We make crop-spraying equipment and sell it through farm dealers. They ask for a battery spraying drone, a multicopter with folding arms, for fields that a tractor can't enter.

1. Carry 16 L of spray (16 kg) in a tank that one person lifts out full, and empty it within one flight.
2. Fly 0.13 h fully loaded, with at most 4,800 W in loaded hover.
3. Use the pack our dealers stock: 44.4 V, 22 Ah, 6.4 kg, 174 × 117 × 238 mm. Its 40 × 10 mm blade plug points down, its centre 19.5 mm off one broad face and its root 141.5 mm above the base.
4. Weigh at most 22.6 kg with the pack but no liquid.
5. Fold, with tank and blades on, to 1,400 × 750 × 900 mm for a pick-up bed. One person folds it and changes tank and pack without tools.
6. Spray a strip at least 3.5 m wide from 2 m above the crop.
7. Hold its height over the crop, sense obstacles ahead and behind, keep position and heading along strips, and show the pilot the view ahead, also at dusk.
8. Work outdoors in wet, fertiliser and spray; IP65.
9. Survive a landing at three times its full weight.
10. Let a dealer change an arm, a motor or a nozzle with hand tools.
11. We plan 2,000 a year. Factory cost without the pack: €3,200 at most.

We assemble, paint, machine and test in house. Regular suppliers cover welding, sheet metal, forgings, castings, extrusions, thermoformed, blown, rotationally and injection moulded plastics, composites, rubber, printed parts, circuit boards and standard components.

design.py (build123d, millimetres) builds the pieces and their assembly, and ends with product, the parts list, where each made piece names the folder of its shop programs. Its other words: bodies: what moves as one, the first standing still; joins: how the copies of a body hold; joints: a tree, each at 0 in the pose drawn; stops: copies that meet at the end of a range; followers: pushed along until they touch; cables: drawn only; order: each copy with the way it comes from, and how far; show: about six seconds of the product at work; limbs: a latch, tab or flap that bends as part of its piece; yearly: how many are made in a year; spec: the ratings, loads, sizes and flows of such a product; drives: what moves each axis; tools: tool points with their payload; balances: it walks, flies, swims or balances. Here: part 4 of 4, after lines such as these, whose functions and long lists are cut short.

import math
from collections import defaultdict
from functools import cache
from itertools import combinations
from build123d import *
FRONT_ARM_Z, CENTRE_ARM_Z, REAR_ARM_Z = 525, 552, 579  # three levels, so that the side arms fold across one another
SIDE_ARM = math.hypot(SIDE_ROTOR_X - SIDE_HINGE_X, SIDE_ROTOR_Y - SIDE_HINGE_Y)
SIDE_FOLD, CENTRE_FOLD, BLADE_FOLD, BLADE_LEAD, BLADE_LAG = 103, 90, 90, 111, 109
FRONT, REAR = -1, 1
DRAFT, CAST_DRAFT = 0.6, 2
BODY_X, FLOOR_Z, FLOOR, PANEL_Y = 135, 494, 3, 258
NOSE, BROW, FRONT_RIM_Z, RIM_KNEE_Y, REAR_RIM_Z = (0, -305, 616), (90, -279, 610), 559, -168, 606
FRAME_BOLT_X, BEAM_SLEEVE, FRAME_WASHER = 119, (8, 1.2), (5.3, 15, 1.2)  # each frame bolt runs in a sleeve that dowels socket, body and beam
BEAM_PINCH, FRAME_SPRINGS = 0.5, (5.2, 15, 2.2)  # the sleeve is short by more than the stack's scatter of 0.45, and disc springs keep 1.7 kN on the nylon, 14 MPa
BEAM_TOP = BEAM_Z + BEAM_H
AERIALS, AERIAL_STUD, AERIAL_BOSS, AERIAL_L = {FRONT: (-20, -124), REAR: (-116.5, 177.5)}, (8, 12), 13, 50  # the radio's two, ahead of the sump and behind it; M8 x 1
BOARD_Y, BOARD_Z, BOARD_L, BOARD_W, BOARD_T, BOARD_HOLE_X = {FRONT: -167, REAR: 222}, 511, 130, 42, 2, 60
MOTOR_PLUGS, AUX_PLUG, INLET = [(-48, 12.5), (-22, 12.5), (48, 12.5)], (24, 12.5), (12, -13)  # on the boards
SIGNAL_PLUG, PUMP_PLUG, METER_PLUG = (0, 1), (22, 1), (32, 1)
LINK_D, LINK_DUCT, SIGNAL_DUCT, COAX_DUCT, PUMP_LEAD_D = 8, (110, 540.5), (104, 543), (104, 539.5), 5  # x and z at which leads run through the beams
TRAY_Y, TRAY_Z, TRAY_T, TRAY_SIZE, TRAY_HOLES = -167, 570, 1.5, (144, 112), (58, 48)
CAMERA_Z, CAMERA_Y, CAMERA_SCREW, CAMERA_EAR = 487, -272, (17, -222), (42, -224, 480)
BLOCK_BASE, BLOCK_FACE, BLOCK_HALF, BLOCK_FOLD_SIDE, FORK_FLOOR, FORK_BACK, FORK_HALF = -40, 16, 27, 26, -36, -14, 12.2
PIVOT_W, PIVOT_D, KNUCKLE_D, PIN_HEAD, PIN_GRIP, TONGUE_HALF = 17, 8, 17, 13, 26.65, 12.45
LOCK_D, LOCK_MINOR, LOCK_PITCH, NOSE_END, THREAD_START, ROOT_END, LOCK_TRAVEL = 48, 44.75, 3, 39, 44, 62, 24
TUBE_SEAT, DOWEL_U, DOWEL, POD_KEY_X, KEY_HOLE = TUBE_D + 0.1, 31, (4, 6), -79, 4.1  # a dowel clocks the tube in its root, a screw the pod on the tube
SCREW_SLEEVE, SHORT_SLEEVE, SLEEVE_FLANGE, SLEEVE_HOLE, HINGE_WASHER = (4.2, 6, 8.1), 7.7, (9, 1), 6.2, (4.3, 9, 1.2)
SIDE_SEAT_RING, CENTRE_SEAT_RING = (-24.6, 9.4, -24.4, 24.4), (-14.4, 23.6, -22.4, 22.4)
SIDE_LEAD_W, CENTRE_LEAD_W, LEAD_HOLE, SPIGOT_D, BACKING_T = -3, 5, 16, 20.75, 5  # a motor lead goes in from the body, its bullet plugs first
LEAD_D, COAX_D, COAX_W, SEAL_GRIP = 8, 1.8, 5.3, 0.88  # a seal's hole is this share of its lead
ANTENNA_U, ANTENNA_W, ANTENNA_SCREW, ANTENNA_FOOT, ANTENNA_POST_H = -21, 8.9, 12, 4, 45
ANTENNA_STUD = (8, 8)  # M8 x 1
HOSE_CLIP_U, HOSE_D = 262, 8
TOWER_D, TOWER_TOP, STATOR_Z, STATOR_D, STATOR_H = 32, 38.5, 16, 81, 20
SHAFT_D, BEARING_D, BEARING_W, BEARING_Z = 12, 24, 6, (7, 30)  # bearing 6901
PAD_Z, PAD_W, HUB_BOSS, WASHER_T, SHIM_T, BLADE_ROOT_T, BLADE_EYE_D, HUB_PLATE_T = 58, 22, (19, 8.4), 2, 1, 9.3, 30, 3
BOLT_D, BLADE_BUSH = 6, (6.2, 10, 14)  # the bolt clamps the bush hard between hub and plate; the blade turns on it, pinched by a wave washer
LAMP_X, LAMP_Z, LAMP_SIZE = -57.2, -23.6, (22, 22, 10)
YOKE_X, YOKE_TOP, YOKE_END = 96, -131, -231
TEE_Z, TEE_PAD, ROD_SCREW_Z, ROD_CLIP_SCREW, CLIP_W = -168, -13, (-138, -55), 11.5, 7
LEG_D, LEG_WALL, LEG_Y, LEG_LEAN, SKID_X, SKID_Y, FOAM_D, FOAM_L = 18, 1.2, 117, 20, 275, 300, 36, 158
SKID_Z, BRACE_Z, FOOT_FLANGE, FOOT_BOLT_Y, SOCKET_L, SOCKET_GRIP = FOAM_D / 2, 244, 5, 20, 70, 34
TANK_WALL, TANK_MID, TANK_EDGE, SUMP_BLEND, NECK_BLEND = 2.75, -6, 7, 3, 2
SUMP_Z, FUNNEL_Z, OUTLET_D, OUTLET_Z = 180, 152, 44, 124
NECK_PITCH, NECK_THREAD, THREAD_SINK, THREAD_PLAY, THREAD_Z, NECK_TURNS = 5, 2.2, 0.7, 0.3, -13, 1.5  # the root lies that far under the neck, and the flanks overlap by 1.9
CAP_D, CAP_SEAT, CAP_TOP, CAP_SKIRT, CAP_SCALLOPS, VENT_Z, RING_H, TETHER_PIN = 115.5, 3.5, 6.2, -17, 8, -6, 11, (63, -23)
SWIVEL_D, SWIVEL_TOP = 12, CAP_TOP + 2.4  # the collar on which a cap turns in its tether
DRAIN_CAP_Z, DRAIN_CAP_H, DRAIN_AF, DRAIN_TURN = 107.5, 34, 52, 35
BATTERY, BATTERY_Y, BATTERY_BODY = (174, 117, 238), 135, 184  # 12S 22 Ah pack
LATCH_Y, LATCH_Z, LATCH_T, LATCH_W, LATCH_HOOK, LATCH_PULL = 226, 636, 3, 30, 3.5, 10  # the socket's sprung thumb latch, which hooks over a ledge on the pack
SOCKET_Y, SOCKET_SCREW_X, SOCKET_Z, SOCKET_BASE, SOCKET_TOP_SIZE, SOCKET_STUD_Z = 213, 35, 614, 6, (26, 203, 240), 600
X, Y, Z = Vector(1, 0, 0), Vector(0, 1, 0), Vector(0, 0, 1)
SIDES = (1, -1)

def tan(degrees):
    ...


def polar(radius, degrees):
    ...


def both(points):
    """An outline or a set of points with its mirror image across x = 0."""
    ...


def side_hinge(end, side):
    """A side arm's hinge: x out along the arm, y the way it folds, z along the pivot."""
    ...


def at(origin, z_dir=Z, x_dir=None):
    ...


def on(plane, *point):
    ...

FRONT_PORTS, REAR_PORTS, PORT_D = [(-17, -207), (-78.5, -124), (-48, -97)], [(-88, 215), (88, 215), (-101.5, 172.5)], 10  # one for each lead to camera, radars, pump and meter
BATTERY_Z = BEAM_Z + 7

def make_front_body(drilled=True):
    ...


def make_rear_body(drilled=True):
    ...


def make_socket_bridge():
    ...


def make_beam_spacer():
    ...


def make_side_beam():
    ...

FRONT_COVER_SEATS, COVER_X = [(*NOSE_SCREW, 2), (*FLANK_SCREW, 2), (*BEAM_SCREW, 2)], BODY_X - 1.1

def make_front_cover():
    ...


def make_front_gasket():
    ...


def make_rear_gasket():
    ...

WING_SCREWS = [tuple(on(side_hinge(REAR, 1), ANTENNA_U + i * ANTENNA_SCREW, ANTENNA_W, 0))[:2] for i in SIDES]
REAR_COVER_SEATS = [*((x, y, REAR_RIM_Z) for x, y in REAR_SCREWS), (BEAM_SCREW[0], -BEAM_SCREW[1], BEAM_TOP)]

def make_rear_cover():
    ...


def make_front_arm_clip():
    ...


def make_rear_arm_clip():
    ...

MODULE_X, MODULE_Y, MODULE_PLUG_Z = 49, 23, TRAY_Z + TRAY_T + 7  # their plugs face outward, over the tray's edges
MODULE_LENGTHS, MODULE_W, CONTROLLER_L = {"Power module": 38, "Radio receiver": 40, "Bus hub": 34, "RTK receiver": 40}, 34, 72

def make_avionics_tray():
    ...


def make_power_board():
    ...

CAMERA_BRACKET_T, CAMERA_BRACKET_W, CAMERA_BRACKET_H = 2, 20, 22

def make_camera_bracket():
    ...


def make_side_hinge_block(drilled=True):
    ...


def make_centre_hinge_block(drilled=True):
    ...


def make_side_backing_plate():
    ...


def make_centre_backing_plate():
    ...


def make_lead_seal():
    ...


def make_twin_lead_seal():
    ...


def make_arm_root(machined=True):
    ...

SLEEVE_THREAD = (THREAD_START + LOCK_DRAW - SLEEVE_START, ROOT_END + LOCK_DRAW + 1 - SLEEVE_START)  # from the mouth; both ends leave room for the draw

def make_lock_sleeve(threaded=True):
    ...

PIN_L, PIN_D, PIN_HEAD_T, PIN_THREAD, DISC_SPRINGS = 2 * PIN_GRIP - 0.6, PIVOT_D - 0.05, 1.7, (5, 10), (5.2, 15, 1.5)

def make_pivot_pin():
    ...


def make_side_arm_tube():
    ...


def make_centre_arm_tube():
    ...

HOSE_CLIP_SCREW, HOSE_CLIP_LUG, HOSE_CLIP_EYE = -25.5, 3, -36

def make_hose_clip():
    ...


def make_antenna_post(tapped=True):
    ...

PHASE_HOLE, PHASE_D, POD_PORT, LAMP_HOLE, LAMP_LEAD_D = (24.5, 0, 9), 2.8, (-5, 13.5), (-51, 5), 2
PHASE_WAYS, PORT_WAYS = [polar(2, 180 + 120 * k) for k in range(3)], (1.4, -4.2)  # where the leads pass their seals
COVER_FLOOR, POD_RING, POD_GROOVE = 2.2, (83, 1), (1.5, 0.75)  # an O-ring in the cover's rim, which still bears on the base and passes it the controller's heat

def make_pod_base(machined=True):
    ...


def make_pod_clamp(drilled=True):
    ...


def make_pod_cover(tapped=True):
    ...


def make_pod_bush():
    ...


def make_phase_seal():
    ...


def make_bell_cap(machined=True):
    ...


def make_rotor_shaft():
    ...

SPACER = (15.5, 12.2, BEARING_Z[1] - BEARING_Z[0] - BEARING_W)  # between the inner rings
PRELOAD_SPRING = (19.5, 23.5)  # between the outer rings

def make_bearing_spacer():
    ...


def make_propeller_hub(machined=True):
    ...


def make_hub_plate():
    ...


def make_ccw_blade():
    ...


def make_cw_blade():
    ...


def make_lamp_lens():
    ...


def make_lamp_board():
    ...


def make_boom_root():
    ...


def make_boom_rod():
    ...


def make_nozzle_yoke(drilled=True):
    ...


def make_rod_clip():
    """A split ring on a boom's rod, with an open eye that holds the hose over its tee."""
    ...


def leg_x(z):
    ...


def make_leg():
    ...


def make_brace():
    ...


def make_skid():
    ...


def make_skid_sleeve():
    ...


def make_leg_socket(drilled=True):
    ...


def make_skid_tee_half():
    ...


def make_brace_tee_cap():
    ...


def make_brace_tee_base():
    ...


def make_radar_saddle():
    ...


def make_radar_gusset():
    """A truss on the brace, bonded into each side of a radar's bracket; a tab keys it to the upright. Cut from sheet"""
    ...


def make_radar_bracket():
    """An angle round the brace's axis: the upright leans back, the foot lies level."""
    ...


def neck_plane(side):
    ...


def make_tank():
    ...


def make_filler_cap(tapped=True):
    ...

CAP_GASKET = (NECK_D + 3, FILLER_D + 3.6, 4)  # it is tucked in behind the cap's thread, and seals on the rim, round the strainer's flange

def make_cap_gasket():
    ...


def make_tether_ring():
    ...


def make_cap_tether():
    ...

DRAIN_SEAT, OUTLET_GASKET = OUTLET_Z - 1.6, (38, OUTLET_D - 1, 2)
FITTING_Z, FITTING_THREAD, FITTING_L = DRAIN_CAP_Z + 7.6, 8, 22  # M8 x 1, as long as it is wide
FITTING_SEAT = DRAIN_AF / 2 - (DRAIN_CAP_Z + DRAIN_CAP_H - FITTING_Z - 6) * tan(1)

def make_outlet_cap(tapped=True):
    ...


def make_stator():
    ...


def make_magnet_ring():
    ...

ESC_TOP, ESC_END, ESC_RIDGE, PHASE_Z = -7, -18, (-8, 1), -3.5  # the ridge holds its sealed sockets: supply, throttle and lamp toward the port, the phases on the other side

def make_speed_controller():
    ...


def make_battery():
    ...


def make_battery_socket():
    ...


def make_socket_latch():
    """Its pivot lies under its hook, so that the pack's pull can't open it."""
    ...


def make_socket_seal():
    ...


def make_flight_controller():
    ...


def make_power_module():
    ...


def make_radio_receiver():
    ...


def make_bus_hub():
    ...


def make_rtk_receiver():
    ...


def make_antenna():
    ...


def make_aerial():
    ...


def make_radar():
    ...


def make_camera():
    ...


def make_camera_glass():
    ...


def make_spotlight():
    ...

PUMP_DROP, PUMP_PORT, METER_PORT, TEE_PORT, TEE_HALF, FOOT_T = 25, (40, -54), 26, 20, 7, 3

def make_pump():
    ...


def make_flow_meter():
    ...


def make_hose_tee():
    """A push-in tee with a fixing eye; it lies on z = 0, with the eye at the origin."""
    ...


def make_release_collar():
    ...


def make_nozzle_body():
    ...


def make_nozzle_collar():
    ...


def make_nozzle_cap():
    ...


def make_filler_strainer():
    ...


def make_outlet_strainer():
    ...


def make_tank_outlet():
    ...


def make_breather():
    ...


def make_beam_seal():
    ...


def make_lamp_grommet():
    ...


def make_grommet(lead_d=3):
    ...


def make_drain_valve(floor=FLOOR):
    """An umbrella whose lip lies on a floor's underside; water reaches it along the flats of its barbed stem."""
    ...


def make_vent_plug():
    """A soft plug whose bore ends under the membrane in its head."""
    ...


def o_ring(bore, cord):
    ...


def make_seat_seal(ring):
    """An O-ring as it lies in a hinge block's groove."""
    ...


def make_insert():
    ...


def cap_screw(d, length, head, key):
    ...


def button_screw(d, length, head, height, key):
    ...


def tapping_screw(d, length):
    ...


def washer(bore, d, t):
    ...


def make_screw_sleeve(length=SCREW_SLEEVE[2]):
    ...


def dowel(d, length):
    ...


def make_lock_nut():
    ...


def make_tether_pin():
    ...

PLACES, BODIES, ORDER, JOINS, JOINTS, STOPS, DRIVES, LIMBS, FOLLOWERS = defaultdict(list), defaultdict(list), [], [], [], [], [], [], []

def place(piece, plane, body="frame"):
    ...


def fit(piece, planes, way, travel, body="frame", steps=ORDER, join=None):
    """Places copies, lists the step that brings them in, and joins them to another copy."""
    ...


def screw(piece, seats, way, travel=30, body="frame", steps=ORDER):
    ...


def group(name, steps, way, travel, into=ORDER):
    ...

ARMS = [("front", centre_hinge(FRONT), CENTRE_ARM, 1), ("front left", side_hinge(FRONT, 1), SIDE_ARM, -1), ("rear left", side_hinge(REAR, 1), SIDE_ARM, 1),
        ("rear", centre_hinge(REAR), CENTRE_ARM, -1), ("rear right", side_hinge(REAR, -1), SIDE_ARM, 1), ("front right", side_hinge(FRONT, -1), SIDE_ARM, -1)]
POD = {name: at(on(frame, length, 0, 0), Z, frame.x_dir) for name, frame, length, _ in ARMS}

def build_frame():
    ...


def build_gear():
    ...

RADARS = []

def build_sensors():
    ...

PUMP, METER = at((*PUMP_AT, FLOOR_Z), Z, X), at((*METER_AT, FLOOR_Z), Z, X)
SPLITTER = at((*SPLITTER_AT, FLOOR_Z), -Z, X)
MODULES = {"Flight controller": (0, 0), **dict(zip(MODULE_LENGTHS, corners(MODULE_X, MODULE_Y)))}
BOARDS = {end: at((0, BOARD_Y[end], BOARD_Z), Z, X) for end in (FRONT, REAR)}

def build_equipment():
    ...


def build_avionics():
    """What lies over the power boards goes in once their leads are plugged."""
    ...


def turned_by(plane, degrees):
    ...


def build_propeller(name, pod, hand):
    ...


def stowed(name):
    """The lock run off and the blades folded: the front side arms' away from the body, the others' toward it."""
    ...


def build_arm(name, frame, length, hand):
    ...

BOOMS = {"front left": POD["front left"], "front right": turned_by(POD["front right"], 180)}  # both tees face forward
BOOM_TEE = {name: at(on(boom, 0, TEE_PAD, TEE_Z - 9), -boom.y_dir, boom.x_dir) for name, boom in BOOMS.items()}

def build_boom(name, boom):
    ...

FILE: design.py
def build_covers():
    fit("Front gasket", Plane.XY, Z, 70, join=("Front body-1", "glue"))
    fit("Front cover", Plane.XY, Z, 100)
    screw("Small screw", [(x, y, z + seat) for x, y, z, seat in both(FRONT_COVER_SEATS)], Z, 70)
    fit("Rear gasket", at((0, 0, REAR_RIM_Z), Z, X), Z, 95, join=("Rear body-1", "glue"))
    fit("Rear cover", Plane.XY, Z, 110)
    screw("Small screw", [(x, y, z + 2) for x, y, z in both(REAR_COVER_SEATS)], Z, 90)
    screw("Fine screw", [(x, y, REAR_RIM_Z + 2) for x, y in both(WING_SCREWS)], Z, 50)
    for side in SIDES:
        frame = side_hinge(FRONT, side)
        foot = at(on(frame, ANTENNA_U, ANTENNA_W, 0) + Z * (BLOCK_HALF - (ANTENNA_U - BLOCK_BASE) * tan(DRAFT)), Z, frame.x_dir)
        fit("Antenna post", foot, Z, 30)
        screw("Fine screw", [on(foot, i * ANTENNA_SCREW, 0, ANTENNA_FOOT) for i in SIDES], Z)
        fit("Antenna", at(on(foot, 0, 0, ANTENNA_POST_H)), Z, 15)


DRAIN = turned_by(at((0, TANK_MID, 0), Z, X), DRAIN_TURN)


def build_tank():
    tank = place("Tank", Plane.XY, "tank")
    steps = [{"put": [tank]}]
    fit("Outlet strainer", at((0, TANK_MID, OUTLET_Z - 0.06), -Z), -Z, 35, "tank", steps)
    fit("Outlet gasket", at((0, TANK_MID, OUTLET_Z + 0.2), -Z), -Z, 10, "tank", steps)
    fit("Outlet cap", DRAIN, -Z, 24, "tank", steps)
    steps[-1].update(lead=NECK_PITCH, at=tuple(DRAIN.origin))
    fit("Tank outlet", at(on(DRAIN, 0, FITTING_SEAT, FITTING_Z), DRAIN.y_dir), DRAIN.y_dir, 15, "tank", steps)
    for side in SIDES:
        neck = neck_plane(side)
        up = neck.z_dir
        ring = fit("Tether ring", neck, up, 30, "tank", steps, (tank, "press"))
        fit("Filler strainer", neck, up, 55, "tank", steps)
        cap = place("Filler cap", neck, "tank")
        lined = [{"put": [cap]}]
        fit("Cap gasket", at(on(neck, 0, 0, (CAP_SEAT - CAP_GASKET[2]) / 2), up), -up, 25, "tank", lined, (cap, "snap"))
        group(f"{'left' if side > 0 else 'right'} filler cap", lined, up, 20, steps)
        steps[-1].update(lead=NECK_PITCH, at=tuple(neck.origin))
        fit("Cap tether", neck, up, 45, "tank", steps)
        fit("Tether pin", at(on(neck, TETHER_PIN[0], -10, TETHER_PIN[1]), neck.y_dir), neck.y_dir, 25, "tank", steps, (ring, "press"))
        fit("Breather", at(on(neck, 0, 0, SWIVEL_TOP), up), up, 20, "tank", steps)
    group("tank unit", steps, Z, 600)
    fit("Battery", at((0, BATTERY_Y, BATTERY_Z), Z, X), Z, 160, "battery")
    ORDER[-1]["aside"] = {"Socket latch-1": (0, LATCH_HOOK + 0.5, 0)}
    # The tank lifts straight out for each refill: its weight holds it, and its sump reaches 360 down past the guides. The battery is latched
    JOINTS.append({"name": "tank slide", "type": "slide", "on": "frame", "moves": "tank", "at": (0, TANK_MID, BEAM_TOP), "axis": (0, 0, 1), "range": [0, 600], "comes_out": True})
    JOINTS.append({"name": "battery slide", "type": "slide", "on": "frame", "moves": "battery", "at": (0, BATTERY_Y, BATTERY_Z), "axis": (0, 0, 1), "range": [0, 150], "comes_out": True, "after": {"battery latch": LATCH_PULL}, "holds_by": "hand"})
    STOPS.extend([{"joint": "tank slide", "at": 0, "between": [tank, "Side beam-1"]}, {"joint": "battery slide", "at": 0, "between": ["Battery-1", "Rear body-1"]}])


build_frame()
build_gear()
build_sensors()
build_equipment()
for arm_row in ARMS:
    build_arm(*arm_row)
for boom_row in BOOMS.items():
    build_boom(*boom_row)
build_avionics()
build_covers()
build_tank()
for arm_name, _, _, rotor_hand in ARMS:
    build_propeller(arm_name, POD[arm_name], rotor_hand)


# ---------------------------------------------------------------- leads and hoses
def lead(d, *way, finish="black rubber"):
    """A lead from end to end by way of corners, each bent to three diameters; (body, point) where it is not on the frame."""
    way = [(p[0], Vector(p[1])) if isinstance(p, tuple) and len(p) == 2 else ("frame", Vector(p)) for p in way]
    runs = [(b[1] - a[1]).normalized() for a, b in zip(way, way[1:])]
    through = [(*way[0], runs[0])]
    for (body, corner), before, after in zip(way[1:-1], runs, runs[1:]):
        reach = 3.05 * d * tan(before.get_angle(after) / 2)
        through += [(body, corner - before * reach, before), (body, corner + after * reach, after)] if reach > 0.6 else [(body, corner, after)]
    through.append((*way[-1], runs[-1]))
    return {"d": d, "finish": finish, "through": [[body, tuple(point), tuple(heading)] for body, point, heading in through]}


def plug(end, spot, height):
    """Down from that height onto a plug of a power board."""
    foot = on(BOARDS[end], *spot, BOARD_T)
    return Vector(foot.X, foot.Y, height), foot


def beside(module_name, y, height):
    """Up from that height past the tray's edge, and into a module's outer end."""
    mx, my = MODULES[module_name]
    out = math.copysign(TRAY_SIZE[0] / 2 + 14, mx)
    return [(out, TRAY_Y + my + y, height), (out, TRAY_Y + my + y, MODULE_PLUG_Z), (mx + math.copysign(MODULE_LENGTHS[module_name] / 2, mx), TRAY_Y + my + y, MODULE_PLUG_Z)]


def arm_leads(name, frame, length):
    arm, pod, end, side = name + " arm", POD[name], FRONT if name.startswith("front") else REAR, math.copysign(1, frame.origin.X)
    far, near, left = MOTOR_PLUGS
    w = SIDE_LEAD_W if length == SIDE_ARM else CENTRE_LEAD_W
    if name == "front":
        inside = [on(frame, -117, w, 0), *plug(end, near, CENTRE_ARM_Z - w)]
    elif name == "rear":
        inside = [on(frame, -73, w, 0), on(frame, -73, w - 49, 0), *plug(end, far, CENTRE_ARM_Z - w + 49)]
    elif end == REAR:
        inside = [on(frame, -64, w, 0), (side * 69, 213.5, REAR_ARM_Z), *plug(end, left if side > 0 else near, REAR_ARM_Z)]
    else:
        inside = [on(frame, -64, w, 0), *plug(end, left if side > 0 else far, 565)]
    port = POD_PORT[0]
    slack = [(arm, on(frame, 75 + 25 * k, *polar(12.5, 90 * k))) for k in range(9)]  # two loose turns in the tube pay out the 30 that folding takes
    yield lead(LEAD_D, *reversed(inside), on(frame, -26, w, 0), (arm, on(frame, 0, min(w, 2), 0)), (arm, on(frame, 36, min(w, 2), 0)), *slack,
               *((arm, on(pod, x, 0, port + PORT_WAYS[0])) for x in (-110, ESC_END)))
    yield lead(LAMP_LEAD_D, *((arm, on(pod, x, 0, z)) for x, z in ((LAMP_HOLE[0], LAMP_Z), (LAMP_HOLE[0], port + PORT_WAYS[1]), (ESC_END, port + PORT_WAYS[1]))))
    for x, y in PHASE_WAYS:
        yield lead(PHASE_D, *((arm, on(pod, *p)) for p in ((PHASE_HOLE[0] + x, y, STATOR_Z), (PHASE_HOLE[0] + x, y, PHASE_Z), (4, 4 * y, PHASE_Z), (ESC_RIDGE[0], 4 * y, PHASE_Z))))


def antenna_lead(side):
    frame = side_hinge(FRONT, side)
    top, w = on(frame, ANTENNA_U, ANTENNA_W, 0), SIDE_LEAD_W + COAX_W
    return lead(COAX_D, top + Z * (BLOCK_HALF + ANTENNA_POST_H - ANTENNA_STUD[1] - 0.2), top + Z * 4, on(frame, -28, w, 0), on(frame, -58, w, 0), (side * 84, -196, 548), *beside("RTK receiver", side * 4 - 8, 560))


def aerial_leads():
    (x, z), level = COAX_DUCT, TRAY_Z - 4
    front, rear = (Vector(*AERIALS[end], FLOOR_Z + AERIAL_STUD[1]) for end in (FRONT, REAR))
    yield lead(COAX_D, front, (front.X, front.Y, level), *beside("Radio receiver", -7, level))
    yield lead(COAX_D, rear, rear + Z * 20, (-x, 166, z), (-x, -160, z), (-62, -198, level), *beside("Radio receiver", -13, level))


def down_the_leg(end, y):
    """From the floor down the inside of a right leg, and along the brace toward its middle."""
    return [*((17 - leg_x(z), end * LEG_Y + y, z) for z in (440, BRACE_Z + 34)), (-100, end * LEG_Y + y, BRACE_Z + 12)]


def into_radar(radar, end):
    top = on(radar, 0, 41, 12)
    return [(-52, end * LEG_Y, BRACE_Z + 12), (-46, end * LEG_Y, top.Z + 12), top + radar.y_dir * 12, top]


def hose_to_boom(name, side):
    arm, frame, boom = name + " arm", side_hinge(FRONT, side), BOOMS[name]
    outlet, eye = on(SPLITTER, side * (TEE_PORT + 3), 9, TEE_HALF), Z * HOSE_CLIP_EYE - Z.cross(frame.x_dir) * 2
    branch = on(BOOM_TEE[name], 0, TEE_PORT + 10, TEE_HALF)
    yield lead(HOSE_D, outlet, *((side * (BODY_X + 6), y, outlet.Z) for y in (outlet.Y, -150)), on(frame, 0, PIVOT_W, 0) + eye,  # under the pivot, where folding takes no length
               *((arm, on(frame, u, 0, 0) + eye) for u in (150, HOSE_CLIP_U, SIDE_ARM - 130)), (arm, branch + Z * 100), (arm, branch), finish="clear")
    y, z = TEE_PAD - TEE_HALF, TEE_Z
    for i in SIDES:
        yield lead(HOSE_D, *((arm, on(boom, i * x, across, height)) for x, across, height in ((TEE_PORT + 3, y, z), (42, y, z), (YOKE_X, 0, z), (YOKE_X, 0, YOKE_END + 26))), finish="clear")


def supply_leads():
    x, z = LINK_DUCT
    for side, colour in zip(SIDES, ("red rubber", "black rubber")):
        stud, inlet = Vector(side * INLET[0], SOCKET_Y, SOCKET_STUD_Z), (side * INLET[0], INLET[1])
        yield lead(LINK_D, stud, stud - Z * 12, stud + Vector(side * 12, 0, -38), *plug(REAR, inlet, 536), finish=colour)
        yield lead(LINK_D, stud + Vector(side * 6, 0, 4), (side * 82, 210, 604), (side * x, 175, 602), (side * x, 175, z), (side * x, -182, z), (side * 66, -182, 560), *plug(FRONT, inlet, 560), finish=colour)
    yield lead(4, *reversed(plug(FRONT, AUX_PLUG, 545)), *beside("Power module", 0, 552))
    (x, y), motor = REAR_PORTS[0], on(PUMP, -23, 36, -PUMP_DROP)
    to_pump = [(-10, 220, 552), (-44, 220, 552), (-68, 212, 552), (x, y, 552), (x, y, motor.Z), motor]
    yield lead(PUMP_LEAD_D, *reversed(plug(REAR, AUX_PLUG, 552)), *to_pump)
    yield lead(2, *reversed(plug(REAR, PUMP_PLUG, 552)), *to_pump)  # the speed core, which joins the pump's lead in its sleeve


def signal_leads():
    level, (duct_x, duct_z) = MODULE_PLUG_Z, SIGNAL_DUCT
    for x, y in list(MODULES.values())[1:]:
        side, end = math.copysign(1, x), math.copysign(1, y)
        yield lead(3, *((side * across, TRAY_Y + end * along, level) for across, along in ((15, CONTROLLER_L / 2), (15, 62), (42, 62), (42, MODULE_Y + MODULE_W / 2))))
    yield lead(3, *((0, TRAY_Y - along, z) for along, z in ((CONTROLLER_L / 2, level), (64, level), (64, 558))), *plug(FRONT, SIGNAL_PLUG, 558))
    yield lead(3, *((0, TRAY_Y + along, z) for along, z in ((CONTROLLER_L / 2, level), (64, level), (64, 558))), (84, -146, 558), (84, -166, 545), (duct_x, -166, duct_z), (duct_x, 156, duct_z),
               (97, 176, duct_z), (97, 186, 589), (80, 205, 589), (48, 212, 589), (44, 216, 533), *plug(REAR, SIGNAL_PLUG, 533))
    (x, y), meter = REAR_PORTS[1], on(METER, 0, 8, -22)
    yield lead(3, *reversed(plug(REAR, METER_PLUG, 545)), (66, 212, 545), (x, y, 545), (x, y, meter.Z - 11), meter - Z * 11, meter)
    x, y = FRONT_PORTS[0]
    yield lead(3, (x, CAMERA_EAR[1] + 6, CAMERA_EAR[2]), (x, y, CAMERA_EAR[2]), (x, y, 563), *beside("Radio receiver", 0, 558))
    x, y = FRONT_PORTS[2]
    yield lead(3, *reversed(beside("Bus hub", 10, 550)), (x, y, 537), (x, y, 478), *down_the_leg(FRONT, 0), *into_radar(RADARS[1], FRONT))
    (x, y), down = FRONT_PORTS[1], on(RADARS[2], 0, 41, 12)
    yield lead(3, *reversed(beside("Bus hub", 0, 550)), (x, y, 530), (x, y, 478), *down_the_leg(FRONT, -3.2), (-52, -134, BRACE_Z), (-50, down.Y - 10, down.Z), down - Y * 10, down)
    x, y = REAR_PORTS[2]
    yield lead(3, *reversed(beside("Bus hub", -10, 550)), (-85, -174, 550), (-duct_x, -174, duct_z + 3), (-duct_x, -152, duct_z), (-duct_x, 170, duct_z), (x, y, 520), (x, y, 478), *down_the_leg(REAR, 0), *into_radar(RADARS[0], REAR))
    yield from map(antenna_lead, SIDES)
    yield from aerial_leads()


def hoses():
    port, (inlet, outlet) = on(DRAIN, 0, FITTING_SEAT + FITTING_L, FITTING_Z), (on(PUMP, side * PUMP_PORT[0], PUMP_PORT[1], -PUMP_DROP) for side in (-1, 1))
    yield lead(HOSE_D, ("tank", port), ("tank", port + DRAIN.y_dir * 80), inlet - X * 35, inlet, finish="clear")
    meter_in, meter_out = (on(METER, 0, side * METER_PORT, -TEE_HALF) for side in (-1, 1))
    yield lead(HOSE_D, outlet, (meter_in.X, outlet.Y, outlet.Z), meter_in, finish="clear")
    yield lead(HOSE_D, meter_out, on(SPLITTER, 0, TEE_PORT + 10, TEE_HALF), finish="clear")
    for side, name in zip(SIDES, BOOMS):
        yield from hose_to_boom(name, side)


#   Each of the six motors: 25 A lasting, 58 A at full thrust; 80 A controller in its pod, fed by a thin-walled 2 x 4 mm2 lead with a throttle pair from an XT90 plug (45 A, 90 A peak). No brakes, no encoders.
#   That lead goes in from the body, its single bullet plugs first, and plugs into the controller, as do the three phase wires and the lamp's lead; the slit seals are put round it afterward.
#   Pump, 60 W, with its own driver: 2 x 0.75 mm2 from the rear board's XT30 plug and a speed core from the header beside it. Power module: 2 x 1.5 mm2 from the front board's XT30 plug. Each XT30 plug has a 5 A fuse.
# 12 V 4 A, from the power module by way of the flight controller: radio receiver (a coax to each aerial, the rear one through the right beam), camera with spotlights (video to the receiver), RTK receiver (a coax to each antenna), bus hub and three radars (CAN).
# 5 V 3 A, from the power module: flight controller and flow meter (pulses by way of the rear board). Each lamp takes 5 V 30 mA from its pod's controller.
# Throttles and pump speed: one seven-core lead from the flight controller to each power board.
# The leads of camera, radars, pump and meter unplug at their units, outside the grommets; cable ties hold them to legs and braces
# Stop: the radio disarms the motors, and unlatching the battery and lifting it out cuts every rail.
# Liquid: sump, strainer, outlet cap, self-sealing outlet, pump, flow meter, tee, then along each front side arm to a tee and two nozzles with check valves.
CABLES = [*supply_leads(), *(cable for name, frame, length, _ in ARMS for cable in arm_leads(name, frame, length)), *signal_leads(), *hoses()]


def copies(piece, shape):
    return [place_of_copy * shape for place_of_copy in PLACES[piece]]


if __name__ == "__main__":
    assembly = Compound(children=[
        *copies("Front body", make_front_body()),  # Front body
        *copies("Rear body", make_rear_body()),  # Rear body
        *copies("Side beam", make_side_beam()),  # Side beam
        *copies("Beam spacer", make_beam_spacer()),  # Beam spacer
        *copies("Front cover", make_front_cover()),  # Front cover
        *copies("Rear cover", make_rear_cover()),  # Rear cover
        *copies("Front gasket", make_front_gasket()),  # Front gasket
        *copies("Rear gasket", make_rear_gasket()),  # Rear gasket
        *copies("Socket bridge", make_socket_bridge()),  # Socket bridge
        *copies("Socket seal", make_socket_seal()),  # Socket seal
        *copies("Front arm clip", make_front_arm_clip()),  # Front arm clip
        *copies("Rear arm clip", make_rear_arm_clip()),  # Rear arm clip
        *copies("Avionics tray", make_avionics_tray()),  # Avionics tray
        *copies("Power board", make_power_board()),  # Power board
        *copies("Camera bracket", make_camera_bracket()),  # Camera bracket
        *copies("Side hinge block", make_side_hinge_block()),  # Side hinge block
        *copies("Centre hinge block", make_centre_hinge_block()),  # Centre hinge block
        *copies("Side backing plate", make_side_backing_plate()),  # Side backing plate
        *copies("Centre backing plate", make_centre_backing_plate()),  # Centre backing plate
        *copies("Lead seal", make_lead_seal()),  # Lead seal
        *copies("Twin lead seal", make_twin_lead_seal()),  # Twin lead seal
        *copies("Arm root", make_arm_root()),  # Arm root
        *copies("Lock sleeve", make_lock_sleeve()),  # Lock sleeve
        *copies("Pivot pin", make_pivot_pin()),  # Pivot pin
        *copies("Hose clip", make_hose_clip()),  # Hose clip
        *copies("Antenna post", make_antenna_post()),  # Antenna post
        *copies("Pod base", make_pod_base()),  # Pod base
        *copies("Pod clamp", make_pod_clamp()),  # Pod clamp
        *copies("Pod cover", make_pod_cover()),  # Pod cover
        *copies("Pod bush", make_pod_bush()),  # Pod bush
        *copies("Phase seal", make_phase_seal()),  # Phase seal
        *copies("Bell cap", make_bell_cap()),  # Bell cap
        *copies("Rotor shaft", make_rotor_shaft()),  # Rotor shaft
        *copies("Bearing spacer", make_bearing_spacer()),  # Bearing spacer
        *copies("Propeller hub", make_propeller_hub()),  # Propeller hub
        *copies("Hub plate", make_hub_plate()),  # Hub plate
        *copies("CCW blade", make_ccw_blade()),  # CCW blade
        *copies("CW blade", make_cw_blade()),  # CW blade
        *copies("Lamp lens", make_lamp_lens()),  # Lamp lens
        *copies("Lamp board", make_lamp_board()),  # Lamp board
        *copies("Boom root", make_boom_root()),  # Boom root
        *copies("Boom rod", make_boom_rod()),  # Boom rod
        *copies("Nozzle yoke", make_nozzle_yoke()),  # Nozzle yoke
        *copies("Rod clip", make_rod_clip()),  # Rod clip
        *copies("Leg", make_leg()),  # Leg
        *copies("Brace", make_brace()),  # Brace
        *copies("Skid", make_skid()),  # Skid
        *copies("Skid sleeve", make_skid_sleeve()),  # Skid sleeve
        *copies("Leg socket", make_leg_socket()),  # Leg socket
        *copies("Skid tee half", make_skid_tee_half()),  # Skid tee half
        *copies("Brace tee cap", make_brace_tee_cap()),  # Brace tee cap
        *copies("Brace tee base", make_brace_tee_base()),  # Brace tee base
        *copies("Radar saddle", make_radar_saddle()),  # Radar saddle
        *copies("Radar bracket", make_radar_bracket()),  # Radar bracket
        *copies("Radar gusset", make_radar_gusset()),  # Radar gusset
        *copies("Tank", make_tank()),  # Tank
        *copies("Filler cap", make_filler_cap()),  # Filler cap
        *copies("Cap gasket", make_cap_gasket()),  # Cap gasket
        *copies("Tether ring", make_tether_ring()),  # Tether ring
        *copies("Cap tether", make_cap_tether()),  # Cap tether
        *copies("Outlet cap", make_outlet_cap()),  # Outlet cap
        *copies("Side arm tube", make_side_arm_tube()),  # Side arm tube
        *copies("Centre arm tube", make_centre_arm_tube()),  # Centre arm tube
        *copies("Stator", make_stator()),  # Stator
        *copies("Magnet ring", make_magnet_ring()),  # Magnet ring
        *copies("Speed controller", make_speed_controller()),  # Speed controller
        *copies("Battery", make_battery()),  # Battery
        *copies("Battery socket", make_battery_socket()),  # Battery socket
        *copies("Socket latch", make_socket_latch()),  # Socket latch
        *copies("Flight controller", make_flight_controller()),  # Flight controller
        *copies("Power module", make_power_module()),  # Power module
        *copies("Radio receiver", make_radio_receiver()),  # Radio receiver
        *copies("Bus hub", make_bus_hub()),  # Bus hub
        *copies("RTK receiver", make_rtk_receiver()),  # RTK receiver
        *copies("Antenna", make_antenna()),  # Antenna
        *copies("Radio aerial", make_aerial()),  # Radio aerial
        *copies("Radar", make_radar()),  # Radar
        *copies("Camera", make_camera()),  # Camera
        *copies("Camera glass", make_camera_glass()),  # Camera glass
        *copies("Spotlight", make_spotlight()),  # Spotlight
        *copies("Pump", make_pump()),  # Pump
        *copies("Flow meter", make_flow_meter()),  # Flow meter
        *copies("Hose tee", make_hose_tee()),  # Hose tee
        *copies("Release collar", make_release_collar()),  # Release collar
        *copies("Nozzle body", make_nozzle_body()),  # Nozzle body
        *copies("Nozzle collar", make_nozzle_collar()),  # Nozzle collar
        *copies("Nozzle cap", make_nozzle_cap()),  # Nozzle cap
        *copies("Filler strainer", make_filler_strainer()),  # Filler strainer
        *copies("Outlet strainer", make_outlet_strainer()),  # Outlet strainer
        *copies("Outlet gasket", washer(*OUTLET_GASKET)),  # Outlet gasket
        *copies("Tank outlet", make_tank_outlet()),  # Tank outlet
        *copies("Breather", make_breather()),  # Breather
        *copies("Grommet", make_grommet()),  # Grommet
        *copies("Pump grommet", make_grommet(PUMP_LEAD_D)),  # Pump grommet
        *copies("Lamp grommet", make_lamp_grommet()),  # Lamp grommet
        *copies("Beam seal", make_beam_seal()),  # Beam seal
        *copies("Side seat seal", make_seat_seal(SIDE_SEAT_RING)),  # Side seat seal
        *copies("Centre seat seal", make_seat_seal(CENTRE_SEAT_RING)),  # Centre seat seal
        *copies("Pod seal", o_ring(*POD_RING)),  # Pod seal
        *copies("Drain valve", make_drain_valve()),  # Drain valve
        *copies("Pod drain valve", make_drain_valve(COVER_FLOOR)),  # Pod drain valve
        *copies("Vent plug", make_vent_plug()),  # Vent plug
        *copies("Bearing outer ring", washer(15.8, BEARING_D, BEARING_W)),  # Bearing outer ring
        *copies("Bearing inner ring", washer(SHAFT_D, 15.8, BEARING_W)),  # Bearing inner ring
        *copies("Preload spring", washer(*PRELOAD_SPRING, SPACER[2])),  # Preload spring
        *copies("Screw sleeve", make_screw_sleeve()),  # Screw sleeve
        *copies("Short screw sleeve", make_screw_sleeve(SHORT_SLEEVE)),  # Short screw sleeve
        *copies("Hinge screw, thread lock", cap_screw(4, 16, 7, 3)),  # Hinge screw, thread lock
        *copies("Hinge washer", washer(*HINGE_WASHER)),  # Hinge washer
        *copies("Boom screw, thread lock", cap_screw(4, 16, 7, 3)),  # Boom screw, thread lock
        *copies("Frame bolt", cap_screw(5, 70, 8.5, 4)),  # Frame bolt
        *copies("Frame washer", washer(*FRAME_WASHER)),  # Frame washer
        *copies("Frame springs", washer(*FRAME_SPRINGS)),  # Frame springs
        *copies("Socket insert", make_insert()),  # Socket insert
        *copies("Leg screw", cap_screw(3, 12, 5.5, 2.5)),  # Leg screw
        *copies("Frame nut", make_lock_nut()),  # Frame nut
        *copies("Clip screw", tapping_screw(4.2, 16)),  # Clip screw
        *copies("Clamp screw", tapping_screw(2.9, 13)),  # Clamp screw
        *copies("Small screw", tapping_screw(2.9, 9.5)),  # Small screw
        *copies("Fine screw", tapping_screw(2.2, 9.5)),  # Fine screw
        *copies("Nozzle screw", tapping_screw(2.9, 16)),  # Nozzle screw
        *copies("Saddle screw, thread lock", cap_screw(4, 25, 7, 3)),  # Saddle screw, thread lock
        *copies("Radar screw, thread lock", button_screw(4, 10, 7.6, 2.2, 2.5)),  # Radar screw, thread lock
        *copies("Camera screw", cap_screw(3, 8, 5.5, 2.5)),  # Camera screw
        *copies("Socket screw, thread lock", cap_screw(3, 10, 5.5, 2.5)),  # Socket screw, thread lock
        *copies("Pod screw, thread lock", cap_screw(3, 8, 5.5, 2.5)),  # Pod screw, thread lock
        *copies("Cover screw, thread lock", cap_screw(3, 8, 5.5, 2.5)),  # Cover screw, thread lock
        *copies("Pod clamp screw, thread lock", cap_screw(3, 12, 5.5, 2.5)),  # Pod clamp screw, thread lock
        *copies("Pod key screw, thread lock", button_screw(4, 6, 7.6, 2.2, 2.5)),  # Pod key screw, thread lock
        *copies("Plate screw, thread lock", button_screw(4, 10, 7.6, 2.2, 2.5)),  # Plate screw, thread lock
        *copies("Blade bolt, thread lock", button_screw(BOLT_D, 25, 10.5, 3.3, 4)),  # Blade bolt, thread lock
        *copies("Blade bush", washer(*BLADE_BUSH)),  # Blade bush
        *copies("Blade washer", washer(10.5, 20, WASHER_T)),  # Blade washer
        *copies("Blade shim", washer(10.5, 20, SHIM_T)),  # Blade shim
        *copies("Blade wave washer", washer(10.5, 20, BLADE_BUSH[2] - WASHER_T - BLADE_ROOT_T - SHIM_T)),  # Blade wave washer
        *copies("Shaft screw, thread lock", button_screw(6, 12, 10.5, 3.3, 4)),  # Shaft screw, thread lock
        *copies("Shaft washer", washer(6.4, 15, 1.6)),  # Shaft washer
        *copies("Pivot screw, thread lock", button_screw(5, 10, 9.5, 2.75, 3)),  # Pivot screw, thread lock
        *copies("Pivot springs", washer(*DISC_SPRINGS)),  # Pivot springs
        *copies("Tube dowel", dowel(*DOWEL)),  # Tube dowel
        *copies("Tether pin", make_tether_pin()),  # Tether pin
    ])


def thread(male, d, pitch, start, end):
    return {"male": male, "d": d, "pitch": pitch, "from": tuple(start), "to": tuple(end)}


THREADS = {
    "Arm root": [thread(True, LOCK_D, LOCK_PITCH, (THREAD_START - 0.5, 0, 0), (ROOT_END, 0, 0))],
    "Lock sleeve": [thread(False, LOCK_D, LOCK_PITCH, *((0, 0, z) for z in SLEEVE_THREAD))],
    "Antenna post": [thread(False, ANTENNA_STUD[0], 1, (0, 0, ANTENNA_POST_H), (0, 0, ANTENNA_POST_H - ANTENNA_STUD[1] - 2))],
    "Outlet cap": [thread(False, FITTING_THREAD, 1, (0, FITTING_SEAT, FITTING_Z), (0, FITTING_SEAT - FITTING_THREAD, FITTING_Z))],
    "Filler cap": [thread(False, 8, 1.25, (0, 0, VENT_Z), (0, 0, SWIVEL_TOP))],
}
BLACK = "#1d1d1f plastic"
NYLON, TOUGH_NYLON, BLADE_NYLON = {"material": "PA6-GF30", "finish": BLACK}, {"material": "PA6", "finish": BLACK}, {"material": "PA6-GF30", "finish": "#3a3a3c plastic"}
SHELL, POLYETHYLENE, POLYPROPYLENE = {"material": "ASA", "finish": "#ececec plastic"}, {"material": "HDPE", "finish": "#e6e6e6 plastic"}, {"material": "PP", "finish": BLACK}
TUBING, SHEET, BRIGHT = {"material": "aluminium 6061-T6", "finish": "#202022 paint"}, {"material": "aluminium 5052-H32", "finish": "#202022 paint"}, {"material": "aluminium 6061-T6", "finish": "aluminium"}
FORGED = {"material": "aluminium 6061-T6", "finish": "#232325 paint"}
DIE_CAST, HEADED, STAINLESS = {"material": "aluminium A380", "finish": "#232325 paint"}, {"material": "stainless steel 304", "finish": "blackened steel"}, {"material": "stainless steel 304", "finish": "stainless steel"}
SILICONE, EPDM, FOAM, URETHANE = ({"material": name, "finish": "black rubber"} for name in ("silicone", "rubber EPDM", "foam", "TPU"))
LAMINATE, LENS = {"material": "FR4", "finish": "green plastic"}, {"material": "PC", "finish": "#35c425 plastic"}
MOTOR, CAMERA = "brushless outrunner motor kit 8120, 100 rpm/V, 12S, 80 A peak", "FPV camera with two LED spotlights 12 V 6 W"
SOCKET = "anti-spark blade socket 60 V 150 A, 350 A for 3 s, with floating contacts, spring-loaded thumb latch, sealing flange and two M6 studs"
PUSH_IN_TEE, NOZZLE = "push-in tee for 8 mm hose", "flat-fan spray nozzle 110-015 with drilled mounting lug, diaphragm check valve and quarter-turn cap"
SEAT_O_RING = "O-ring 48 x 1.5, EPDM"


def unit(name, grams, material="plastic", finish=BLACK, **more):
    return {"bought": name, "grams": grams, "material": material, "finish": finish, **more}


def fastener(name, finish="stainless steel"):
    return {"bought": name, "material": "stainless steel", "finish": finish}


def spin(turns):
    return {name + " rotor": 360 * turns for name, *_ in ARMS}


product = {
    "name": "Agricultural spraying hexacopter drone, 16 L",
    "yearly": 2000,
    "pieces": {
        "Front body": {"folder": "front_body", **NYLON},
        "Rear body": {"folder": "rear_body", **NYLON},
        "Side beam": {"folder": "side_beam", **TUBING},

        "Beam spacer": {"folder": "beam_spacer", **BRIGHT},
        "Front cover": {"folder": "front_cover", **SHELL},
        "Rear cover": {"folder": "rear_cover", **SHELL},
        "Rear gasket": {"folder": "rear_gasket", **FOAM},
        "Socket bridge": {"folder": "socket_bridge", **SHEET},
        "Socket seal": {"folder": "socket_seal", **FOAM},
        "Front arm clip": {"folder": "front_arm_clip", **TOUGH_NYLON},
        "Rear arm clip": {"folder": "rear_arm_clip", **TOUGH_NYLON},
        "Avionics tray": {"folder": "avionics_tray", **SHEET},
        "Power board": {"folder": "power_board", **LAMINATE},
        "Camera bracket": {"folder": "camera_bracket", **SHEET},
        "Side hinge block": {"folder": "side_hinge_block", **NYLON},
        "Centre hinge block": {"folder": "centre_hinge_block", **NYLON},
        "Side backing plate": {"folder": "side_backing_plate", **SHEET},
        "Centre backing plate": {"folder": "centre_backing_plate", **SHEET},
        "Lead seal": {"folder": "lead_seal", **SILICONE},
        "Twin lead seal": {"folder": "twin_lead_seal", **SILICONE},
        "Arm root": {"folder": "arm_root", **FORGED, "threads": THREADS["Arm root"]},
        "Lock sleeve": {"folder": "lock_sleeve", **NYLON, "threads": THREADS["Lock sleeve"]},
        "Pivot pin": {"folder": "pivot_pin", **HEADED},
        "Hose clip": {"folder": "hose_clip", **TOUGH_NYLON},
        "Antenna post": {"folder": "antenna_post", **NYLON, "threads": THREADS["Antenna post"]},
        "Pod base": {"folder": "pod_base", **DIE_CAST},
        "Pod clamp": {"folder": "pod_clamp", **DIE_CAST},
        "Pod cover": {"folder": "pod_cover", **DIE_CAST},
        "Pod bush": {"folder": "pod_bush", **SILICONE},
        "Phase seal": {"folder": "phase_seal", **SILICONE},
        "Bell cap": {"folder": "bell_cap", **DIE_CAST},
        "Rotor shaft": {"folder": "rotor_shaft", **STAINLESS},
        "Bearing spacer": {"folder": "bearing_spacer", **BRIGHT},
        "Propeller hub": {"folder": "propeller_hub", **DIE_CAST},
        "Hub plate": {"folder": "hub_plate", **SHEET},
        "CCW blade": {"folder": "ccw_blade", **BLADE_NYLON},
        "CW blade": {"folder": "cw_blade", **BLADE_NYLON},
        "Lamp lens": {"folder": "lamp_lens", **LENS},
        "Lamp board": {"folder": "lamp_board", **LAMINATE},
        "Boom root": {"folder": "boom_root", **SILICONE},
        "Boom rod": {"folder": "boom_rod", **TUBING},
        "Nozzle yoke": {"folder": "nozzle_yoke", **NYLON},
        "Rod clip": {"folder": "rod_clip", **TOUGH_NYLON},
        "Leg": {"folder": "leg", **TUBING},
        "Brace": {"folder": "brace", **TUBING},
        "Skid": {"folder": "skid", **TUBING},
        "Skid sleeve": {"folder": "skid_sleeve", **FOAM},
        "Leg socket": {"folder": "leg_socket", **NYLON},
        "Skid tee half": {"folder": "skid_tee_half", **NYLON},
        "Brace tee cap": {"folder": "brace_tee_cap", **NYLON},
        "Brace tee base": {"folder": "brace_tee_base", **NYLON},
        "Radar saddle": {"folder": "radar_saddle", **NYLON},
        "Radar bracket": {"folder": "radar_bracket", **SHEET},
        "Radar gusset": {"folder": "radar_gusset", **SHEET},
        "Tank": {"folder": "tank", **POLYETHYLENE},
        "Filler cap": {"folder": "filler_cap", **POLYPROPYLENE, "threads": THREADS["Filler cap"]},
        "Cap gasket": {"folder": "cap_gasket", **EPDM},
        "Tether ring": {"folder": "tether_ring", **URETHANE},
        "Cap tether": {"folder": "cap_tether", **URETHANE},
        "Outlet cap": {"folder": "outlet_cap", **POLYPROPYLENE, "threads": THREADS["Outlet cap"]},
        "Side arm tube": unit("woven carbon fibre tube 40 x 37, 549 long, cut and drilled to order", 154, "carbon fibre", "#2b2b2d plastic"),
        "Centre arm tube": unit("woven carbon fibre tube 40 x 37, 349 long, cut and drilled to order", 98, "carbon fibre", "#2b2b2d plastic"),
        "Stator": unit(MOTOR, 365, "copper", "copper"),
        "Magnet ring": unit(MOTOR, 165, "steel", "#232325 paint"),
        "Speed controller": unit("potted field-oriented motor controller 14S 80 A with sealed, keyed bullet sockets and a 5 V lamp output", 75),
        "Battery": unit("hard-cased plug-in lithium polymer battery pack 12S 44.4 V 22 Ah with two-pole blade plug, cell management, protection and thermistor", 6400),
        "Battery socket": unit(SOCKET, 70),
        "Socket latch": unit(SOCKET, 5),
        "Flight controller": unit("spraying flight controller 5 V with gyroscopes, accelerometers and barometer", 87),
        "Power module": unit("power module 60 V to 12 V 4 A and 5 V 3 A, fused", 41),
        "Radio receiver": unit("2.4 GHz control and video receiver 12 V with two MMCX aerial sockets", 28),
        "Bus hub": unit("CAN hub 12 V", 22),
        "RTK receiver": unit("dual-antenna RTK satellite receiver 12 V", 45),
        "Antenna": unit("helical GNSS antenna", 24, threads=[thread(True, ANTENNA_STUD[0], 1, (0, 0, 0), (0, 0, -ANTENNA_STUD[1]))]),
        "Radio aerial": unit("2.4 GHz stub dipole antenna, M8 x 1 with sealing ring and RG178 lead", 12, threads=[thread(True, AERIAL_STUD[0], 1, (0, 0, 0), (0, 0, -AERIAL_STUD[1]))]),
        "Radar": unit("24 GHz radar module 12 V 2 W, CAN", 95),
        "Camera": unit(CAMERA, 70, threads=[thread(False, 3, 0.5, *((side * (CAMERA_EAR[0] - CAMERA_BRACKET_T - depth), CAMERA_EAR[1] - CAMERA_Y, CAMERA_EAR[2] - CAMERA_Z) for depth in (0, 9))) for side in SIDES]),
        "Camera glass": unit(CAMERA, 1, "glass", "#8d9094 plastic"),
        "Spotlight": unit(CAMERA, 1, "glass", "#efe6b4 plastic"),
        "Pump": unit("brushless diaphragm pump 12S 60 W, 5 L/min, push-in ports for 8 mm hose", 390),
        "Flow meter": unit("turbine flow meter 5 V, 0.3 to 6 L/min, push-in ports for 8 mm hose", 30),
        "Hose tee": unit(PUSH_IN_TEE, 9),
        "Release collar": unit(PUSH_IN_TEE, 0.4, finish="#1f55d8 plastic"),
        "Nozzle body": unit(NOZZLE, 22),
        "Nozzle collar": unit(NOZZLE, 0.2, finish="#1f55d8 plastic"),
        "Nozzle cap": unit(NOZZLE, 7, finish="#17b03c plastic"),
        "Filler strainer": unit("tank filler strainer 83, 50 mesh", 16, finish="#dcdcdc plastic"),
        "Outlet strainer": unit("tank outlet strainer 35, 50 mesh", 4),
        "Tank outlet": unit("self-sealing push-in fitting for 8 mm hose, M8 x 1 with sealing ring", 6, threads=[thread(True, FITTING_THREAD, 1, (0, 0, 0), (0, 0, -FITTING_THREAD))]),
        "Breather": unit("screw-in tank breather M8", 3, threads=[thread(True, 8, 1.25, (0, 0, 0), (0, 0, -15))]),
        "Outlet gasket": unit("flat sealing washer 43 x 38 x 2, EPDM", 1, "rubber EPDM", "black rubber"),
        "Front gasket": unit("self-adhesive closed-cell foam tape 4 x 2.4, 850 long", 1, "foam", "black rubber"),
        "Beam seal": unit("self-adhesive closed-cell foam tape 3 x 1.5, 133 long", 0.1, "foam", "black rubber"),
        "Grommet": unit("rubber sealing grommet for a hole of 10 and a lead of 3", 0.7, "rubber", "black rubber"),
        "Pump grommet": unit("rubber sealing grommet for a hole of 10 and a lead of 5", 0.6, "rubber", "black rubber"),
        "Lamp grommet": unit("silicone single-wire seal for a hole of 5 and a lead of 2", 0.1, "silicone", "black rubber"),
        "Side seat seal": unit(SEAT_O_RING, 0.3, "rubber EPDM", "black rubber"),
        "Centre seat seal": unit(SEAT_O_RING, 0.3, "rubber EPDM", "black rubber"),
        "Pod seal": {"bought": "ORING 83x1", **EPDM},
        "Drain valve": unit("silicone umbrella drain valve for a hole of 4 in a wall of 3, opens at 0.5 mbar", 0.2, "silicone", "black rubber"),
        "Pod drain valve": unit("silicone umbrella drain valve for a hole of 4 in a wall of 2.2, opens at 0.5 mbar", 0.2, "silicone", "black rubber"),
        "Vent plug": unit("push-in EPDM vent plug with an oleophobic ePTFE membrane, for a hole of 4, IP67", 0.2, "rubber EPDM", "black rubber"),
        "Bearing outer ring": {"bought": "BEARING 6901"},
        "Bearing inner ring": {"bought": "BEARING 6901"},
        "Preload spring": unit("stainless crest-to-crest wave spring 23.5 x 19.5, free length 24, 40 N at 17", 3, "stainless steel", "stainless steel"),
        "Screw sleeve": unit("flanged stainless compression limiter for M4, 6 x 8.1, flange 9 x 1", 1.4, "stainless steel", "stainless steel"),
        "Short screw sleeve": unit("flanged stainless compression limiter for M4, 6 x 7.7, flange 9 x 1, blackened", 1.3, "stainless steel", "blackened steel"),
        "Hinge screw, thread lock": fastener("ISO4762 M4x16"),
        "Hinge washer": unit("stainless conical spring washer DIN 6796, 4.3 x 9 x 1, free height 1.3, 1.4 kN as fitted", 0.4, "stainless steel", "stainless steel"),
        "Boom screw, thread lock": fastener("ISO4762 M4x16", "blackened steel"),
        "Frame bolt": fastener("ISO4762 M5x70"),
        "Frame washer": unit("large washer ISO 7093, 5.3 x 15 x 1.2", 1.5, "stainless steel", "stainless steel"),
        "Frame springs": unit("three nested stainless disc springs 15 x 5.2 x 0.7, 1.7 kN as fitted", 2.6, "stainless steel", "blackened steel"),
        "Socket insert": {"bought": "INSERT M3x5.7", "material": "brass", "finish": "brass"},
        "Leg screw": fastener("ISO4762 M3x12"),
        "Frame nut": fastener("ISO7040 M5"),
        "Clip screw": fastener("TAPPING 4.2x16"),
        "Clamp screw": fastener("TAPPING 2.9x13"),
        "Small screw": fastener("TAPPING 2.9x9.5"),
        "Fine screw": fastener("TAPPING 2.2x9.5"),
        "Nozzle screw": fastener("TAPPING 2.9x16"),
        "Saddle screw, thread lock": fastener("ISO4762 M4x25"),
        "Radar screw, thread lock": fastener("ISO7380 M4x10"),
        "Camera screw": fastener("ISO4762 M3x8"),
        "Socket screw, thread lock": fastener("ISO4762 M3x10"),
        "Pod screw, thread lock": fastener("ISO4762 M3x8"),
        "Cover screw, thread lock": unit("self-sealing stainless socket screw M3 x 8, O-ring under the head", 0.8, "stainless steel", "stainless steel", threads=[thread(True, 3, 0.5, (0, 0, 0), (0, 0, -8))]),
        "Pod clamp screw, thread lock": fastener("ISO4762 M3x12"),
        "Pod key screw, thread lock": fastener("ISO7380 M4x6", "blackened steel"),
        "Plate screw, thread lock": fastener("ISO7380 M4x10", "blackened steel"),
        "Blade bolt, thread lock": fastener("ISO7380 M6x25", "blackened steel"),
        "Blade bush": unit("stainless spacer sleeve 10 x 6.2 x 14", 5.3, "stainless steel", "stainless steel"),
        "Blade washer": {"bought": "NYLON M10", "finish": BLACK},
        "Blade shim": unit("stainless shim washer 10.5 x 20 x 1", 1.8, "stainless steel", "blackened steel"),
        "Blade wave washer": unit("stainless single-wave (curved) spring washer 10.5 x 20 x 0.6, free height 2.3, 80 N at 1.7", 1.1, "stainless steel", "blackened steel"),
        "Shaft screw, thread lock": fastener("ISO7380 M6x12"),
        "Shaft washer": unit("washer 6.4 x 15 x 1.6", 2, "stainless steel", "stainless steel"),
        "Pivot screw, thread lock": fastener("ISO7380 M5x10", "blackened steel"),
        "Pivot springs": unit("two nested stainless disc springs 15 x 5.2 x 0.7, 1.1 kN as fitted", 1.7, "stainless steel", "blackened steel"),
        "Tube dowel": fastener("ISO2338 4x6"),
        "Tether pin": fastener("ISO2338 3x20"),
    },
    "bodies": BODIES,
    "joins": JOINS,
    "joints": JOINTS,
    "stops": STOPS,
    "limbs": LIMBS,
    "followers": FOLLOWERS,
    "drives": DRIVES,
    "cables": CABLES,
    "order": ORDER,
    "balances": True,  # it flies
    "tools": [{"on": "Tank-1", "at": (0, TANK_MID, BEAM_TOP), "payload_kg": 16}],
    "show": [{"move": spin(1), "seconds": 0.8}, {"move": spin(5), "seconds": 1.6, "steady": True}, {"move": spin(6), "seconds": 0.8},
             {"move": {joint: value for name, *_ in ARMS for joint, value in stowed(name).items()}, "seconds": 0.9},
             {"move": {"rear left fold": SIDE_FOLD, "rear right fold": SIDE_FOLD, "front fold": CENTRE_FOLD, "rear fold": CENTRE_FOLD}, "seconds": 1.1},
             {"move": {"front left fold": SIDE_FOLD, "front right fold": SIDE_FOLD}, "seconds": 1.1}],
    "spec": {"size": [None, None, 813], "grams": 22600, "volts": 44.4, "watts": 4800, "ip": 65, "run_hours": 0.13, "rpm": 4500, "use": "outdoor, wet",
             "flows": [{"of": "water", "bar": 0.07, "in": (0, TANK_MID, 700), "out": tuple(on(DRAIN, 0, FITTING_SEAT + FITTING_L - 2, FITTING_Z)), "bore": 5}]},
}
